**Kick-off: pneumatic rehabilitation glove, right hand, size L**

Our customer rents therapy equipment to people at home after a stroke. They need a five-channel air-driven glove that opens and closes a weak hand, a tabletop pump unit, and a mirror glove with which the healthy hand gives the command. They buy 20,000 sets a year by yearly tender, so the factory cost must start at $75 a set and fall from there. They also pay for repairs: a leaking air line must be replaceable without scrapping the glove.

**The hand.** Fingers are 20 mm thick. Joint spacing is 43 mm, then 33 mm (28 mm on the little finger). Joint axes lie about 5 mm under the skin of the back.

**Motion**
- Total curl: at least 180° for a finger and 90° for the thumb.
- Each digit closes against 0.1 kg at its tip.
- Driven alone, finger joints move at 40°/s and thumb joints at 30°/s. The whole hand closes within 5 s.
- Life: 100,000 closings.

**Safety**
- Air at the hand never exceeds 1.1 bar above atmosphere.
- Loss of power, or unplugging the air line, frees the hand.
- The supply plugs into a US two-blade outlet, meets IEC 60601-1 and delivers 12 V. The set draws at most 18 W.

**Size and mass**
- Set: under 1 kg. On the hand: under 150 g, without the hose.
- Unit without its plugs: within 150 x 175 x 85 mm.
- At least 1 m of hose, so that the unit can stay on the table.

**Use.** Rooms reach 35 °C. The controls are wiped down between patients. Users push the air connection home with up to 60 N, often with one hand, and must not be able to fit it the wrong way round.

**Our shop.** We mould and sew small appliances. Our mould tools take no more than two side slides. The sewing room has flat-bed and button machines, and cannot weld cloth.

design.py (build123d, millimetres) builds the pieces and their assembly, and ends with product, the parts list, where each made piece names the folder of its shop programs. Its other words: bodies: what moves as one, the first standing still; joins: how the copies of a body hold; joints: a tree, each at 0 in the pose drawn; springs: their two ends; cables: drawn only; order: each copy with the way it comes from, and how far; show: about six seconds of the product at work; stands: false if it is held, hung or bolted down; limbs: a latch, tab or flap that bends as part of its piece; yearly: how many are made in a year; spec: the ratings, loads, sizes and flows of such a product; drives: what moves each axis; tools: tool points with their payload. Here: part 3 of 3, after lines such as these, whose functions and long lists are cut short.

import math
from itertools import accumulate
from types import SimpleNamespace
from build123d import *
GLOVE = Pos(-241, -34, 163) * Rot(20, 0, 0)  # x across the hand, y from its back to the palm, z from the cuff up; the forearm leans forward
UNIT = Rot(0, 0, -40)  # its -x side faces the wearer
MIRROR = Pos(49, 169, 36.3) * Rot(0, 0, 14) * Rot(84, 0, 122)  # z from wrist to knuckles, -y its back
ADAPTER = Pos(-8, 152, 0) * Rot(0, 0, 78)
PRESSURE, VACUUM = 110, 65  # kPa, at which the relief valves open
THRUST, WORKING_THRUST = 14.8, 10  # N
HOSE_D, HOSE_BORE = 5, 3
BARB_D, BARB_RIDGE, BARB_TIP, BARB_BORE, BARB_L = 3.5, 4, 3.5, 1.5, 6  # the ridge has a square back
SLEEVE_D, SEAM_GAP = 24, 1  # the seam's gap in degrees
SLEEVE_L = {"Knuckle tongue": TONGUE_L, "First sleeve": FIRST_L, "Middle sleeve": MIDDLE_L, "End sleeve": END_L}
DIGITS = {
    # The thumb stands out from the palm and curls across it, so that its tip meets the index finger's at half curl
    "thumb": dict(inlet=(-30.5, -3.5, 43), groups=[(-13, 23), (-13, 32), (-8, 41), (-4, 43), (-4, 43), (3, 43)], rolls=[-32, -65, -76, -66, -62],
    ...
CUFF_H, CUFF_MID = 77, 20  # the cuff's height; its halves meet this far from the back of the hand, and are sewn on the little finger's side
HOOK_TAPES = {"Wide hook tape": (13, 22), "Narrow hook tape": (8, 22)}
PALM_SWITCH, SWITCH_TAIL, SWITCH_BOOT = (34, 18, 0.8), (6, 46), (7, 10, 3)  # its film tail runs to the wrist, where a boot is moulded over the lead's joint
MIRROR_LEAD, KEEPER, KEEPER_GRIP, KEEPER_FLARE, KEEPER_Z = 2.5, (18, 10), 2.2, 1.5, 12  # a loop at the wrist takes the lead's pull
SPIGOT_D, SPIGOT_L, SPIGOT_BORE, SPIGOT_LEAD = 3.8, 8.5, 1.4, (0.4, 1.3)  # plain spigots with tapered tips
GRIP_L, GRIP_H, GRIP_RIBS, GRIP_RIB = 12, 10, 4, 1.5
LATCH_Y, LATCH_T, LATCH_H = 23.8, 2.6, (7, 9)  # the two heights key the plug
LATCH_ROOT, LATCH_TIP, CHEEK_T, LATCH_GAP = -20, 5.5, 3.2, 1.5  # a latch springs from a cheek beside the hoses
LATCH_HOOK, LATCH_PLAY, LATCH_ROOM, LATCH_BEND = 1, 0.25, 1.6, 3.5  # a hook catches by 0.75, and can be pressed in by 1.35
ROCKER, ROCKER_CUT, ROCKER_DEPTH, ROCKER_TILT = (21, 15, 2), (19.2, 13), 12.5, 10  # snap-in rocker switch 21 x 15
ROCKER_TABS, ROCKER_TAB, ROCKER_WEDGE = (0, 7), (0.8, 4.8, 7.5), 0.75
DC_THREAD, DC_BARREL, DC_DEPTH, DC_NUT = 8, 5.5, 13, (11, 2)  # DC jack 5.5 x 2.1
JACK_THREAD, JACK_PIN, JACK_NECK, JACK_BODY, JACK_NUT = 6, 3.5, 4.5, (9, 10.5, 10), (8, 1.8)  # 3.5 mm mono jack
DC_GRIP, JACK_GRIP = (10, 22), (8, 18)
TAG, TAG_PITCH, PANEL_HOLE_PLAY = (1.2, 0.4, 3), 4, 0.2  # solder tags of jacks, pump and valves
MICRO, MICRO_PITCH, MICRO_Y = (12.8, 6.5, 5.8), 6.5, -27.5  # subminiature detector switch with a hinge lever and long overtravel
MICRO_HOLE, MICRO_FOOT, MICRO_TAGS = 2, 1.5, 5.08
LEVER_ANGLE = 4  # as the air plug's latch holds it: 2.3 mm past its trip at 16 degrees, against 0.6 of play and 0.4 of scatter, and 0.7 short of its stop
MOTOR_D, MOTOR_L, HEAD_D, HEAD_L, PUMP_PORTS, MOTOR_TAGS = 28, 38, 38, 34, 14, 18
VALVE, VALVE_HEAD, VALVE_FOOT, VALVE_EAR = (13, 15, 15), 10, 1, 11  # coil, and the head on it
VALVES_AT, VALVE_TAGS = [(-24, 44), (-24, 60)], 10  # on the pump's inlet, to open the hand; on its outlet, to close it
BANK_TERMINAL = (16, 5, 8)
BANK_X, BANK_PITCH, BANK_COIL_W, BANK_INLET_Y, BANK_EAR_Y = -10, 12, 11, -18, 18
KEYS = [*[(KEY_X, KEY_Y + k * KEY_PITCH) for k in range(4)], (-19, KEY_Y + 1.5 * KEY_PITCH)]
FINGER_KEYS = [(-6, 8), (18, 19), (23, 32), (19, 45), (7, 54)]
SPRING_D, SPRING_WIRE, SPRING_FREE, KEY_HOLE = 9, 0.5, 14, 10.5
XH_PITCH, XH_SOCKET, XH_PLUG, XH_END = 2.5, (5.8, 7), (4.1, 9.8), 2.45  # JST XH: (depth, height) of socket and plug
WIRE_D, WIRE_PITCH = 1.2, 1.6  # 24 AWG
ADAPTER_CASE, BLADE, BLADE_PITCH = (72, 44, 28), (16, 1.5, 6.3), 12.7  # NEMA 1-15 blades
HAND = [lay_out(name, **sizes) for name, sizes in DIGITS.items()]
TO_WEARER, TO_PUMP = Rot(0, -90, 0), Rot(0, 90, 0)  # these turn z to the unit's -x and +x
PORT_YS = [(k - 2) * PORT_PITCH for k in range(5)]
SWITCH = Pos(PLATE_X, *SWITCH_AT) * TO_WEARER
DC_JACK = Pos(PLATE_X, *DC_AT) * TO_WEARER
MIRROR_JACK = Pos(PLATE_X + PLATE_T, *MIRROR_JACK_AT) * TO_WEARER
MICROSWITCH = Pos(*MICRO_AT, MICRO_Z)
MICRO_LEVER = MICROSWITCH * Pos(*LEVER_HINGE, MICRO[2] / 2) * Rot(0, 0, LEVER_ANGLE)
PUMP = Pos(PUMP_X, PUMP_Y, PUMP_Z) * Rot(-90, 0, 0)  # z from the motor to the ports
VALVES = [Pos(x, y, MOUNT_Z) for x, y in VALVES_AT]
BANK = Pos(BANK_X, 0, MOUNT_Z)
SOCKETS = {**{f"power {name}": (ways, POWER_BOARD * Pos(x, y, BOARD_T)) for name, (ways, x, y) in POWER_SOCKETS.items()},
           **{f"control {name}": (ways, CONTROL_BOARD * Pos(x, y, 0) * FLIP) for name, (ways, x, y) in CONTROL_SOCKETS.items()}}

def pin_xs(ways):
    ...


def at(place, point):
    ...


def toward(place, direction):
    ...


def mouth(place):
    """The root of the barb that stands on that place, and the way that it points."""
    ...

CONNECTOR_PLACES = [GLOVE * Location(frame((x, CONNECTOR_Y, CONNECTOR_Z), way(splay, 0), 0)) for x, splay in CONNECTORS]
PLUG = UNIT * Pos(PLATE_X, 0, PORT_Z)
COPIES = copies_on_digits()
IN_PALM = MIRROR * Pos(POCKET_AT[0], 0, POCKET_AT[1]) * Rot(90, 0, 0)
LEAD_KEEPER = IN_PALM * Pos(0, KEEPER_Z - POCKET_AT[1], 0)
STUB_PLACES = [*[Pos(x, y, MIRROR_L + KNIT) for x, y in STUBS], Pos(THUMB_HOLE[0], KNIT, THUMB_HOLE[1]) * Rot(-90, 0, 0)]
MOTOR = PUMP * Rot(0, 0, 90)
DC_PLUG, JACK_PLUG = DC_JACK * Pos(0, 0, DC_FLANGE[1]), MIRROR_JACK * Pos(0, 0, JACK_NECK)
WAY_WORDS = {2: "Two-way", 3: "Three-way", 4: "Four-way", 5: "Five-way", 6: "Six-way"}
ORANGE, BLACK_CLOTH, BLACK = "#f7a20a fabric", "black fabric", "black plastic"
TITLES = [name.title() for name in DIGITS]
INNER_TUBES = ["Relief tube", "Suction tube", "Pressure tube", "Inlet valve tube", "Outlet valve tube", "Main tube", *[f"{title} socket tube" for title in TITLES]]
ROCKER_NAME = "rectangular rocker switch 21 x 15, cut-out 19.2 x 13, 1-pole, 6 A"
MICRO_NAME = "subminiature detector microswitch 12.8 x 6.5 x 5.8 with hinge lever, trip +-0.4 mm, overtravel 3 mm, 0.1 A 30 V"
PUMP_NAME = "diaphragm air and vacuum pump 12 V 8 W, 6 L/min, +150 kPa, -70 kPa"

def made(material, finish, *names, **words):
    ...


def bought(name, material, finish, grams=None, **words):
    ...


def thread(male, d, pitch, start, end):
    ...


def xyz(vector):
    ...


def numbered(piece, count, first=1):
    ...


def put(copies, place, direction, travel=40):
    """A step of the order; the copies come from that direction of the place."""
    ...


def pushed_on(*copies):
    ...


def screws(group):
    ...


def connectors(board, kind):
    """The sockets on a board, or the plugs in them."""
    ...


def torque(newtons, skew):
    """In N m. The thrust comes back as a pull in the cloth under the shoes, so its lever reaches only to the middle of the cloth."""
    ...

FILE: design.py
def describe(digit):
    """A digit's bodies, joins, joints, drives and order."""
    own = [copy for copy in COPIES if copy.digit is digit]
    cloth, bellows, collars, shoes = ([copy for copy in own if copy.kind == kind] for kind in ("cloth", "bellows", "collar", "shoe"))
    links = ["hand", *[f"{digit.name} {part}" for part in ("first phalanx", "middle phalanx")[:len(digit.joints) - 1]], f"{digit.name} end phalanx"]
    body = {copy.name: f"{digit.name} {copy.rides} holder" if copy.rides else links[copy.link] for copy in own}
    panels = ["Thumb gusset-1" if digit.name == "thumb" else "Hand back-1", *[copy.name for copy in cloth]]
    out = SimpleNamespace(bodies={name: [copy for copy in body if body[copy] == name] for name in body.values() if name != "hand"}, joints=[], drives=[], springs=[])
    out.joins = [[a, b, "sew"] for a, b in zip(panels, panels[1:])]
    out.joins += [[collars[end].name, shoes[end].name, "glue"] for end in (0, -1)]  # ABS solvent cement, put on the long shoes just before the line is clipped on
    under = [panels[0]] * (len(shoes) - len(panels)) + panels
    for shoe, collar, panel in zip(shoes, collars, under):
        on_cuff = at(GLOVE.inverse(), shoe.place.position).Z < CUFF_H
        out.joins += [[shoe.name, "Cuff back-1" if on_cuff else panel, "sew"], [collar.name, shoe.name, "snap"]]
    out.joins += [[length.name, collar.name, "glue"] for k, length in enumerate(bellows) for collar in collars[k:k + 2] if body[collar.name] == body[length.name]]
    out.springs = [{"copy": length.name, "from": [body[a.name], xyz(a.place.position)], "to": [body[b.name], xyz(b.place.position)]}
                   for length, a, b in zip(bellows, collars, collars[1:]) if body[a.name] != body[b.name]]
    for k, ((joint, group, panel, place, reach), pivot) in enumerate(zip(digit.joints, digit.pivots)):
        name, hinge = f"{digit.name} {joint}", {"type": "hinge", "on": links[k], "at": xyz(at(GLOVE, pivot)), "axis": xyz(toward(GLOVE, digit.axis))}
        out.joints.append({"name": name, **hinge, "moves": links[k + 1], "range": [0, reach], "flexes": cloth[panel].name})
        if place is None:  # the air in its two bellows keeps the holder half way
            out.joints.append({"name": f"{name} holder", **hinge, "moves": f"{name} holder", "range": [0, reach / 2], "after": {name: reach},
                               "flexes": under[group - 1], "holds_by": "load"})
        # Closing torque, less what the folds take: peak as the stroke begins, rated through the whole range of a finger's knuckle and four fifths of the other joints'.
        # In a full fist the middle joint keeps 0.1 N m and the end joint 0.09, where the payload asks 0.07 and 0.03. Vacuum opens with 9 N on the whole arm, 0.16 N m.
        by = [bellows[group - 1 - (place is None)], cloth[panel]] if cloth[panel].link > k else [cloth[panel], collars[group]]
        out.drives.append({"joint": name, "by": [copy.name for copy in by], "rated": torque(WORKING_THRUST, digit.skew), "peak": torque(THRUST, digit.skew),
                           "speed": 30 if digit.name == "thumb" else 40})
    out.tool = {"on": cloth[-1].name, "at": xyz(at(cloth[-1].place, (0, 0, SLEEVE_D / 2))), "payload_kg": 0.1}
    out.flow = {"of": "air", "bar": PRESSURE / 100, "in": xyz(at(PLUG, (SPIGOT_L - 1, PORT_YS[list(DIGITS).index(digit.name)], 0))),
                "out": xyz(at(collars[-1].place, (0, 0, -1))), "bore": BARB_BORE - 0.2}
    out.sewing = [*[put(copy.name, copy.place, (0, 0, 1)) for copy in cloth], *[put(shoe.name, shoe.place, (0, -1, 0), 20) for shoe in shoes]]
    line = [collars[0], *[copy for pair in zip(bellows, collars[1:]) for copy in pair]]
    seats = [collars[0], *[collar for pair in zip(collars, collars[1:]) for collar in pair]]
    out.bonding = [{"group": f"{digit.name} line", "steps": [put(copy.name, seat.place, (0, 0, 1), 20) for copy, seat in zip(line, seats)]},
                   put(f"@{digit.name} line", GLOVE, -sum((plane.y_dir for plane in digit.collars), Vector()))]
    return out


def bisectors(points):
    return [((c - b).normalized() + (b - a).normalized()).normalized() for a, b, c in zip(points, points[1:], points[2:])]


def cable(d, finish, start, via, end):
    """start and end: (point, the way out of the terminal)."""
    points = [start[0], *via, end[0]]
    return {"d": d, "finish": finish, "through": [["hand", xyz(point), xyz(way)] for point, way in zip(points, [start[1], *bisectors(points), -end[1]])]}


def terminals(place, points, out):
    return [(at(UNIT * place, point), toward(UNIT * place, out)) for point in points]


def contacts(socket):
    ways, place = SOCKETS[socket]
    return terminals(place, [(x, 0, XH_PLUG[1]) for x in pin_xs(ways)], (0, 0, 1))


def harness(socket, ends, via, first=1):
    """Wires from the plug in a socket, from its way of that number on, to their terminals; on the way they lie side by side, and twist evenly."""
    starts = contacts(socket)[first - 1:][:len(ends)]
    middles = [(starts[0][0] + starts[-1][0]) / 2, *[at(UNIT, point) for point in via], (ends[0][0] + ends[-1][0]) / 2]
    ways = [starts[0][1], *bisectors(middles), -ends[0][1]]
    across = [(starts[-1][0] - starts[0][0]).normalized()]
    for before, after in zip(ways, ways[1:]):
        across.append(across[-1] - (before + after) * (across[-1].dot(after) / (1 + before.dot(after))))
    twist = across[-1].get_signed_angle(ends[-1][0] - ends[0][0], ways[-1]) / (len(via) + 1)
    across = [side.rotate(Axis((0, 0, 0), way), k * twist) for k, (side, way) in enumerate(zip(across, ways))]
    return [cable(WIRE_D, "red plastic" if k == 0 else BLACK, start, [middle + side * WIRE_PITCH * (k - (len(ends) - 1) / 2) for middle, side in zip(middles[1:-1], across[1:])], end)
            for k, (start, end) in enumerate(zip(starts, ends))]


def tag_ends(place, pitch, depth):
    return terminals(place, [(side * pitch / 2, 0, -depth) for side in (-1, 1)], (0, 0, -1))


def coil_ends(valve, out):
    return terminals(valve, [(-VALVE[0] / 2 - TAG[2], side * VALVE_TAGS / 2, VALVE[2] / 2) for side in (-1, 1)], out)


def curl(names, share):
    """A holder on a joint has half its range, and so turns half as far."""
    return {joint["name"]: round(share * joint["range"][1], 1) for digit, part in zip(HAND, PARTS) if digit.name in names for joint in part.joints}


PARTS = [describe(digit) for digit in HAND]
FINGERS = list(DIGITS)[1:]
ABOVE, BELOW, OUTSIDE, INSIDE = (0, 0, 1), (0, 0, -1), (-1, 0, 0), (1, 0, 0)
SPRINGS = numbered("Touch spring", len(KEYS + FINGER_KEYS))
STUB_NAMES = numbered("Finger stub", len(STUB_PLACES))
RELIEF_NAMES = ["Vacuum relief valve-1", "Pressure relief valve-1"]

product = {
    "name": "Pneumatic rehabilitation glove with pump unit and mirror glove",
    "yearly": 20000,
    "pieces": {
        **made("ABS", "#4a2622 plastic", "Upper shell"),
        **made("ABS", BLACK, "Base", "Connector panel", "Socket cover", "Pump clamp", "Air plug"),
        **made("PC", "#45433f plastic", "Top panel"),
        **made("foam", "black rubber", "Pump sleeve", "Motor sleeve", "Stop pad"),  # EPDM sponge rubber, taken as foam
        **made("FR4", "green plastic", "Power board", "Control board"),
        **made("PVC", "black rubber", "Bellows", "Switch cap", flexible=True),
        **made("ABS", BLACK, "Inlet cap", "Holder", "Tip cap", "Shoe", "Long shoe"),
        **made("foam", ORANGE, "Hand back", "Strap pad", *SLEEVE_L),
        **made("fabric", ORANGE, "Fingertip", "Thumb tip", "Thumb gusset", "Thumb strap", "Finger strap", "Strap patch"),
        **made("fabric", BLACK_CLOTH, "Cuff back", "Cuff palm", "Wrist tab", *HOOK_TAPES),
        **made("fabric", "#26272b fabric", "Mirror back", "Mirror palm", "Mirror gusset", "Finger stub", "Switch pocket", "Lead keeper"),
        "Screw": {"bought": "TAPPING 2.9x9.5"},
        "Small screw": {"bought": "TAPPING 1.7x10"},
        "Foot": {"bought": "FOOT 12x2"},
        "O-ring": {"bought": "ORING 3.5x1.5", "material": "silicone"},
        "Touch spring": bought(f"touch-key spring with solder tail, {SPRING_D} x {SPRING_FREE} free, wire {SPRING_WIRE}, nickel-plated", "spring steel", "nickel", 0.3),
        "Switch housing": bought(ROCKER_NAME, "pa66", BLACK, 2.8),
        "Switch rocker": bought(ROCKER_NAME, "pa66", BLACK, 0.9),
        "Microswitch": bought(MICRO_NAME, "pa66", BLACK, 0.7),
        "Microswitch lever": bought(MICRO_NAME, "stainless steel", "stainless steel", 0.1),
        "DC jack": bought("DC barrel socket 5.5 x 2.1, M8, 24 V 3 A", "brass", "nickel", 2.5, threads=thread(True, DC_THREAD, 1, 0, TAG[2] - DC_DEPTH)),
        "DC jack nut": bought("panel nut M8 x 1, 11 across flats", "brass", "nickel", threads=thread(False, DC_THREAD, 1, 0, DC_NUT[1])),
        "Mirror jack": bought("audio jack socket 3.5 mm, mono, M6", "pa66", BLACK, 1.2, threads=thread(True, JACK_THREAD, 0.5, 0, JACK_NECK)),
        "Mirror jack nut": bought("panel nut M6 x 0.5, 8 across flats", "brass", "nickel", threads=thread(False, JACK_THREAD, 0.5, 0, JACK_NUT[1])),
        "DC jack washer": bought("toothed lock washer 8.2 x 12 x 0.5", "steel", "nickel"),
        "Mirror jack washer": bought("toothed lock washer 6.2 x 9 x 0.5", "steel", "nickel"),
        "DC plug": bought("DC plug 5.5 x 2.1 on the adapter's lead", "brass", BLACK, 4),
        "Jack plug": bought("jack plug 3.5 mm, mono, on its lead", "brass", BLACK, 3),
        "Adapter": bought("plug-in power supply 100-240 V to 12 V, 2 A, 24 W, NEMA 1-15, IEC 60601-1, 2 x MOPP, leakage under 100 uA", "PC", BLACK, 110),
        "Palm switch": bought("sealed membrane switch 34 x 18 with film tail and overmoulded lead, 24 V 50 mA", "PET", BLACK),
        "Pump motor": bought(PUMP_NAME, "steel", "zinc steel", 85),
        "Pump head": bought(PUMP_NAME, "POM", "white plastic", 45),
        "Reversing valve": bought("miniature solenoid air valve 3/2, 12 V 1.2 W", "steel", "zinc steel", 18),
        "Valve bank": bought("bank of five miniature solenoid air valves 3/2, 12 V 1.2 W each", "steel", "zinc steel", 85),
        "Vacuum relief valve": bought(f"in-line vacuum relief valve for 3 mm hose, -{VACUUM} kPa", "POM", "white plastic", 2),
        "Pressure relief valve": bought(f"in-line pressure relief valve for 3 mm hose, +{PRESSURE} kPa", "POM", "grey plastic", 2),
        "Y-piece": bought("barbed Y connector for 3 mm hose", "POM", "white plastic"),
        "Connector": bought("barbed straight connector for 3 mm hose", "PC", "grey plastic"),
        **{name: bought("silicone tube 3 x 5", "silicone", "white rubber", tube=HOSE_D) for name in INNER_TUBES},
        **{f"{title} feed tube": bought("soft TPU tube 3 x 5", "TPU", "black rubber", tube=HOSE_D) for title in TITLES},
        **{f"{title} hose": bought("soft TPU ribbon hose, five bores 3 x 5", "TPU", "black rubber", tube=HOSE_D) for title in TITLES},
        **{f"{word} socket": bought(f"JST XH header, {ways} ways, 3 A", "pa66 with tinned brass pins", "white plastic") for ways, word in WAY_WORDS.items()},
        **{f"{word} plug": bought(f"JST XH plug, {ways} ways, 3 A", "pa66", "white plastic") for ways, word in WAY_WORDS.items()},
    },
    "bodies": {"hand": [], "rocker": ["Switch rocker-1"], "sensing lever": ["Microswitch lever-1"],
               **{link: copies for part in PARTS for link, copies in part.bodies.items()}},
    "joins": [
        *[join for part in PARTS for join in part.joins],
        *[[f"{a}-1", f"{b}-1", "sew"] for a, b in [("Cuff back", "Cuff palm"), ("Cuff back", "Hand back"), ("Wrist tab", "Cuff back"), ("Thumb strap", "Cuff palm"),
                                                   ("Finger strap", "Cuff palm"), ("Wide hook tape", "Thumb strap"), ("Strap patch", "Thumb strap"),
                                                   ("Strap pad", "Thumb strap"), ("Thumb gusset", "Cuff back"),
                                                   ("Narrow hook tape", "Finger strap"), ("Mirror back", "Mirror palm"), ("Mirror gusset", "Mirror back"),
                                                   ("Mirror gusset", "Mirror palm"), ("Switch pocket", "Mirror palm"), ("Lead keeper", "Mirror palm")]],
        ["Wide hook tape-2", "Wrist tab-1", "sew"],
        *[[stub, "Mirror gusset-1", "sew"] for stub in STUB_NAMES[:-1]], [STUB_NAMES[-1], "Mirror palm-1", "sew"],
        ["Palm switch-1", "Mirror palm-1", "glue"],  # by its adhesive back
        *[[f"{title} feed tube-1", f"{end}-{k}", "press"] for k, title in enumerate(TITLES, 1) for end in ("Inlet cap", "Connector")],
        *[[f"{title} hose-1", end, "press"] for k, title in enumerate(TITLES, 1) for end in (f"Connector-{k}", "Air plug-1")],
        *[[f"{title} socket tube-1", end, "press"] for title in TITLES for end in ("Connector panel-1", "Valve bank-1")],
        *[[f"Relief tube-{k}", end, "press"] for k, relief in enumerate(RELIEF_NAMES, 1) for end in (relief, f"Reversing valve-{k}")],
        *[[f"{tube}-1", end, "press"] for tube, relief in zip(("Suction tube", "Pressure tube"), RELIEF_NAMES) for end in ("Pump head-1", relief)],
        *[[f"{tube}-1", end, "press"] for k, tube in enumerate(("Inlet valve tube", "Outlet valve tube"), 1) for end in ("Y-piece-1", f"Reversing valve-{k}")],
        ["Main tube-1", "Y-piece-1", "press"], ["Main tube-1", "Valve bank-1", "press"],
        ["Air plug-1", "Connector panel-1", "snap"], ["Switch housing-1", "Connector panel-1", "snap"],
        ["Switch cap-1", "Switch housing-1", "press"], ["Switch cap-1", "Connector panel-1", "glue"],
        ["DC plug-1", "DC jack-1", "press"], ["Jack plug-1", "Mirror jack-1", "press"],
        ["Pump sleeve-1", "Pump head-1", "press"], ["Pump sleeve-1", "Pump clamp-1", "clamp"], ["Motor sleeve-1", "Pump motor-1", "press"],
        ["Socket cover-1", "Connector panel-1", "glue"], *[[pad, "Base-1", "glue"] for pad in numbered("Stop pad", 2)],
        ["Top panel-1", "Upper shell-1", "glue"], *[[foot, "Base-1", "glue"] for foot in numbered("Foot", 4)],
        *[[spring, "Control board-1", "solder"] for spring in SPRINGS],
        *[[socket, f"{board.title()} board-1", "solder"] for board in ("power", "control") for socket in connectors(board, "socket")],

        *[[plug, socket, "press"] for plug, socket in zip(connectors("", "plug"), connectors("", "socket"))],
    ],
    "joints": [
        *[joint for part in PARTS for joint in part.joints],
        {"name": "power", "type": "hinge", "on": "hand", "moves": "rocker", "at": xyz(at(UNIT * SWITCH, (0, 0, ROCKER[2] / 2))), "axis": xyz(toward(UNIT * SWITCH, (0, 1, 0))),
         "range": [0, 2 * ROCKER_TILT]},
        {"name": "plug sensor", "type": "hinge", "on": "hand", "moves": "sensing lever", "at": xyz((UNIT * MICRO_LEVER).position), "axis": [0, 0, -1], "range": [0, LEVER_ANGLE]},
    ],
    "limbs": [{"name": name, "of": "Air plug-1", "at": xyz(at(PLUG, (LATCH_ROOT, side * LATCH_Y, 0))), "axis": [0, 0, -side], "range": [0, LATCH_BEND],
               "box": [[LATCH_ROOT + 1, side * LATCH_Y - LATCH_T, -GRIP_H / 2], [LATCH_TIP + 1, side * LATCH_Y + LATCH_T, GRIP_H / 2]]}
              for name, side in (("narrow latch", -1), ("wide latch", 1))],
    "springs": [spring for part in PARTS for spring in part.springs],
    "drives": [drive for part in PARTS for drive in part.drives],
    "tools": [part.tool for part in PARTS],
    # 12 V, 2 A: adapter > DC jack > supply plug, ways 1 and 2 > fuse > its ways 4 and 5 > rocker switch. The rocker cuts everything, and the finger valves then vent every digit.
    # 5 V, 0.1 A: regulator on the control board, for controller, buzzer, and the shift registers that drive the ten lamps and the display.
    # It loses 0.76 W into 10 cm2 of copper on its tab: at 70 K/W its junction reaches 113 C of 125 when the air inside is at the 60 C cut-out.
    # The link lead takes 12 V, ground and the reading of the pump's shunt up to it, and brings the pump's signal down.
    # Pump motor, 0.7 A: MOSFET and flyback diode on the power board, pump lead. Switched straight on, it would take 1.5 A; the controller starts it from half duty
    # and holds it under 1 A by its shunt. Then four coils pull in, and the other three after them.
    # Five finger valves and two reversing valves, 0.1 A each: a MOSFET and flyback diode each on the control board; bank lead, inlet valve lead and outlet valve lead.
    # A coil pulls in on 1.2 W for 0.1 s and is then held at half duty, 0.3 W: the bank runs 22 K over the air inside. A thermistor above it stops pump and valves at 60 C.
    # Microswitch and palm switch: inputs of the ATmega328PB; plug switch lead, and mirror lead through the 3.5 mm jack. Ten touch springs: its touch inputs.
    "cables": [
        *harness("power supply", tag_ends(DC_JACK, TAG_PITCH, DC_DEPTH), [(-31, -39, 31), (-33, -29, 27), (-35, 0, 25), (-38, 24, 27), (-39, 37, 28)]),
        *harness("power supply", terminals(SWITCH, [(x, 0, -ROCKER_DEPTH - ROCKER_TAB[2]) for x in ROCKER_TABS], BELOW), [(-25, -43, 35)], first=4),
        *harness("power pump", tag_ends(MOTOR, MOTOR_TAGS, MOTOR_L + TAG[2]), [(10, -58, 36), (16, -60, 36)]),
        # Each lead to the control board is 150 long: the upper shell stands on its side before the connector panel, its sockets in view, while it is plugged in
        *harness("power link", contacts("control link"),
                 [(-13, -49, 36), (-18, -52, 41), (-27, -54, 47), (-40, -49, 53), (-40, -34, 52), (-28, -34, 45), (-24, -58, 37), (-13, -61, 33), (-4, -53, 37)]),
        *harness("control bank", terminals(BANK, [(x, -2 * BANK_PITCH - (BANK_COIL_W + BANK_TERMINAL[1]) / 2, VALVE_FOOT + BANK_TERMINAL[2]) for x in pin_xs(6)], ABOVE),
                 [(3, -33, 42), (21, -27, 49), (30, -22, 51), (42, -23, 50), (46, -37, 45), (32, -44, 45), (15, -40, 47), (4, -37, 43), (-7, -34, 35)]),
        *harness("control plug switch", terminals(MICROSWITCH, [(MICRO_FOOT + TAG[2], y, MICRO[2] / 2) for y in (0, -MICRO_TAGS)], INSIDE),
                 [(-21, -6, 41), (-20, 6, 41), (-24, 16, 48), (-37, 16, 54), (-44, 5, 51), (-39, -5, 43), (-29, -13, 40), (-18, -30, 40), (-27, -39, 37)], first=2),
        *harness("control inlet valve", coil_ends(VALVES[0], OUTSIDE),
                 [(-32, 23, 44), (-25, 20, 37), (-20, 15, 26), (-20, 8, 16), (-29, -6, 11), (-40, -2, 9), (-44, 8, 9), (-53, 24, 9), (-52, 46, 13)]),
        *harness("control outlet valve", coil_ends(VALVES[1], ABOVE),
                 [(-29, 47, 45), (-17, 52, 49), (0, 48, 51), (19, 50, 51), (16, 64, 51), (-1, 66, 51), (-20, 65, 49), (-32, 64, 40), (-34, 62, 33)]),
        *harness("control mirror", tag_ends(MIRROR_JACK, TAG_PITCH, JACK_BODY[2] + TAG[2]),
                 [(-30, 34, 45), (-17, 34, 49), (-4, 38, 53), (9, 37, 48), (11, 20, 43), (-10, 16, 53), (-19, 31, 55), (-26, 40, 48), (-34, 43, 42)], first=2),
        # The adapter's lead and the mirror lead are 1.5 m long; both are drawn short
        cable(3, BLACK, mouth(UNIT * DC_PLUG * Pos(0, 0, DC_GRIP[1])), [Vector(-46, 99, 19), Vector(-36, 95, 7), Vector(-24, 92, 9)],
              mouth(ADAPTER * Pos(-ADAPTER_CASE[0] / 2 - DC_GRIP[0], 0, ADAPTER_CASE[2] / 2) * TO_WEARER)),
        cable(MIRROR_LEAD, BLACK, mouth(UNIT * JACK_PLUG * Pos(0, 0, JACK_GRIP[1])),
              [Vector(-46, 106, 33), Vector(-42, 150, 8), Vector(-26, 205, 3), Vector(10, 222, 4), at(LEAD_KEEPER, (0, -36, 8)),
               *[at(LEAD_KEEPER, (0, side * KEEPER[1], MIRROR_LEAD / 2)) for side in (-1, 0)]],
              (at(IN_PALM, (0, -SWITCH_TAIL[1] - SWITCH_BOOT[1], MIRROR_LEAD / 2)), toward(IN_PALM, (0, -1, 0)))),
    ],
    "order": [
        {"put": ["Base-1"]},
        {"group": "panel", "steps": [{"put": ["Connector panel-1"]}, put(numbered("O-ring", 5), UNIT, OUTSIDE, 15), put("Socket cover-1", UNIT, OUTSIDE, 15),
                                     {"group": "switch", "steps": [{"put": ["Switch housing-1", "Switch rocker-1"]}, put("Switch cap-1", UNIT, OUTSIDE, 20)]},
                                     put("@switch", UNIT, OUTSIDE), put("DC jack-1", UNIT, OUTSIDE),
                                     put("DC jack washer-1", UNIT, INSIDE), put("DC jack nut-1", UNIT, INSIDE), put("Mirror jack-1", UNIT, INSIDE),
                                     put("Mirror jack washer-1", UNIT, OUTSIDE), put("Mirror jack nut-1", UNIT, OUTSIDE)]},
        put(["Microswitch-1", "Microswitch lever-1"], UNIT, ABOVE, 60), put(numbered("Small screw", 2), UNIT, ABOVE, 60),
        put("@panel", UNIT, ABOVE, 60), put("Middle socket tube-1", UNIT, INSIDE, 10),
        {"put": ["Valve bank-1"], "path": [xyz(toward(UNIT, move)) for move in ((BARB_L + 1, 0, 0), (0, 0, 60))]},
        *[step for k, (port, relief) in enumerate(zip(("inlet", "outlet"), RELIEF_NAMES), 1) for step in (
            {"group": f"{port} valve", "steps": [{"put": [f"Reversing valve-{k}"]}, put(f"Relief tube-{k}", UNIT, INSIDE, 20), put(relief, UNIT, INSIDE, 20)]},
            put(f"@{port} valve", UNIT, ABOVE, 60))],
        put(screws("valves"), UNIT, ABOVE, 60),
        {"group": "pump", "steps": [{"put": ["Pump motor-1", "Pump head-1"]}, put("Pump sleeve-1", UNIT * PUMP, ABOVE, 50), put("Motor sleeve-1", UNIT * PUMP, BELOW)]},
        put(numbered("Stop pad", 2), UNIT, ABOVE), put("@pump", UNIT, ABOVE, 60), put("Pump clamp-1", UNIT, ABOVE, 60), put(screws("clamp"), UNIT, ABOVE, 60),
        {"group": "power board", "steps": [{"put": ["Power board-1"]}, put(connectors("power", "socket"), UNIT, ABOVE, 20)]},
        put("@power board", UNIT, ABOVE, 60), put(screws("power board"), UNIT, ABOVE, 60), put(connectors("power", "plug"), UNIT, ABOVE, 50),
        *pushed_on("Suction tube-1", "Pressure tube-1", *[f"{title} socket tube-1" for title in TITLES if title != "Middle"], "Main tube-1"),
        put("Y-piece-1", UNIT, (0, 1, 0), 20), *pushed_on("Inlet valve tube-1", "Outlet valve tube-1"),
        {"group": "control board", "steps": [{"put": ["Control board-1"]}, put(SPRINGS, UNIT, ABOVE, 20), put(connectors("control", "socket"), UNIT, BELOW, 20)]},
        {"group": "lid", "steps": [{"put": ["Upper shell-1"]}, put("Top panel-1", UNIT, ABOVE, 10), put("@control board", UNIT, BELOW, 70),
                                   put(screws("control board"), UNIT, BELOW, 60), put(connectors("control", "plug"), UNIT, BELOW, 60)]},
        put("@lid", UNIT, ABOVE, 70), put(screws("shells"), UNIT, BELOW, 70), put(numbered("Foot", 4), UNIT, BELOW, 10),
        put("Air plug-1", UNIT, OUTSIDE), put(["DC plug-1", "Jack plug-1"], UNIT, OUTSIDE), put("Adapter-1", UNIT, ABOVE),
        {"group": "glove", "steps": [
            {"put": ["Cuff back-1"]}, put("Cuff palm-1", GLOVE, (0, 1, 0)), put("Hand back-1", GLOVE, ABOVE), put("Thumb gusset-1", GLOVE, ABOVE),
            *[step for part in PARTS for step in part.sewing],
            put("Wide hook tape-2", GLOVE, (0, 1, 0)), put("Wrist tab-1", GLOVE, (-1, 1, 0)), put(["Wide hook tape-1", "Narrow hook tape-1"], GLOVE, (0, -1, 0)),
            put(["Thumb strap-1", "Finger strap-1"], GLOVE, ABOVE, 120), put("Strap pad-1", GLOVE, ABOVE, 120), put("Strap patch-1", GLOVE, (0, -1, 0)),
            *[step for part in PARTS for step in part.bonding],
            *pushed_on(*[f"{title} feed tube-1" for title in TITLES]), *[put(f"Connector-{k}", place, BELOW, 20) for k, place in enumerate(CONNECTOR_PLACES, 1)]]},
        put("@glove", GLOVE, ABOVE), *pushed_on(*[f"{title} hose-1" for title in TITLES]),
        {"group": "mirror glove", "steps": [{"put": ["Mirror palm-1"]}, put("Palm switch-1", IN_PALM, ABOVE), put(["Switch pocket-1", "Lead keeper-1"], IN_PALM, ABOVE),
                                            put("Mirror back-1", IN_PALM, ABOVE), put("Mirror gusset-1", MIRROR, ABOVE), put(STUB_NAMES[:-1], MIRROR, ABOVE), put(STUB_NAMES[-1], IN_PALM, BELOW)]},
        put("@mirror glove", UNIT, ABOVE, 120),
    ],
    "show": [
        {"move": {"power": 2 * ROCKER_TILT}, "seconds": 0.3},
        {"move": curl(DIGITS, 0.51), "seconds": 1.1},
        {"move": curl(DIGITS, 0), "seconds": 1.1},
        {"move": curl(FINGERS, 0.9), "seconds": 1.9},
        {"move": curl(FINGERS, 0), "seconds": 1.9},
    ],
    "spec": {"grams": 900,
             "volts": 12, "watts": 18, "flows": [part.flow for part in PARTS],
             "loads": [*[{"in": copy, "bar": PRESSURE / 100} for copy in ("Bellows-1", "Holder-1", "Air plug-1")],
                       {"on": "Connector panel-1", "newtons": 60, "way": xyz(toward(UNIT, INSIDE)), "at": xyz(PLUG.position)}]},  # a hand pushes the air plug home
    "stands": False,
}
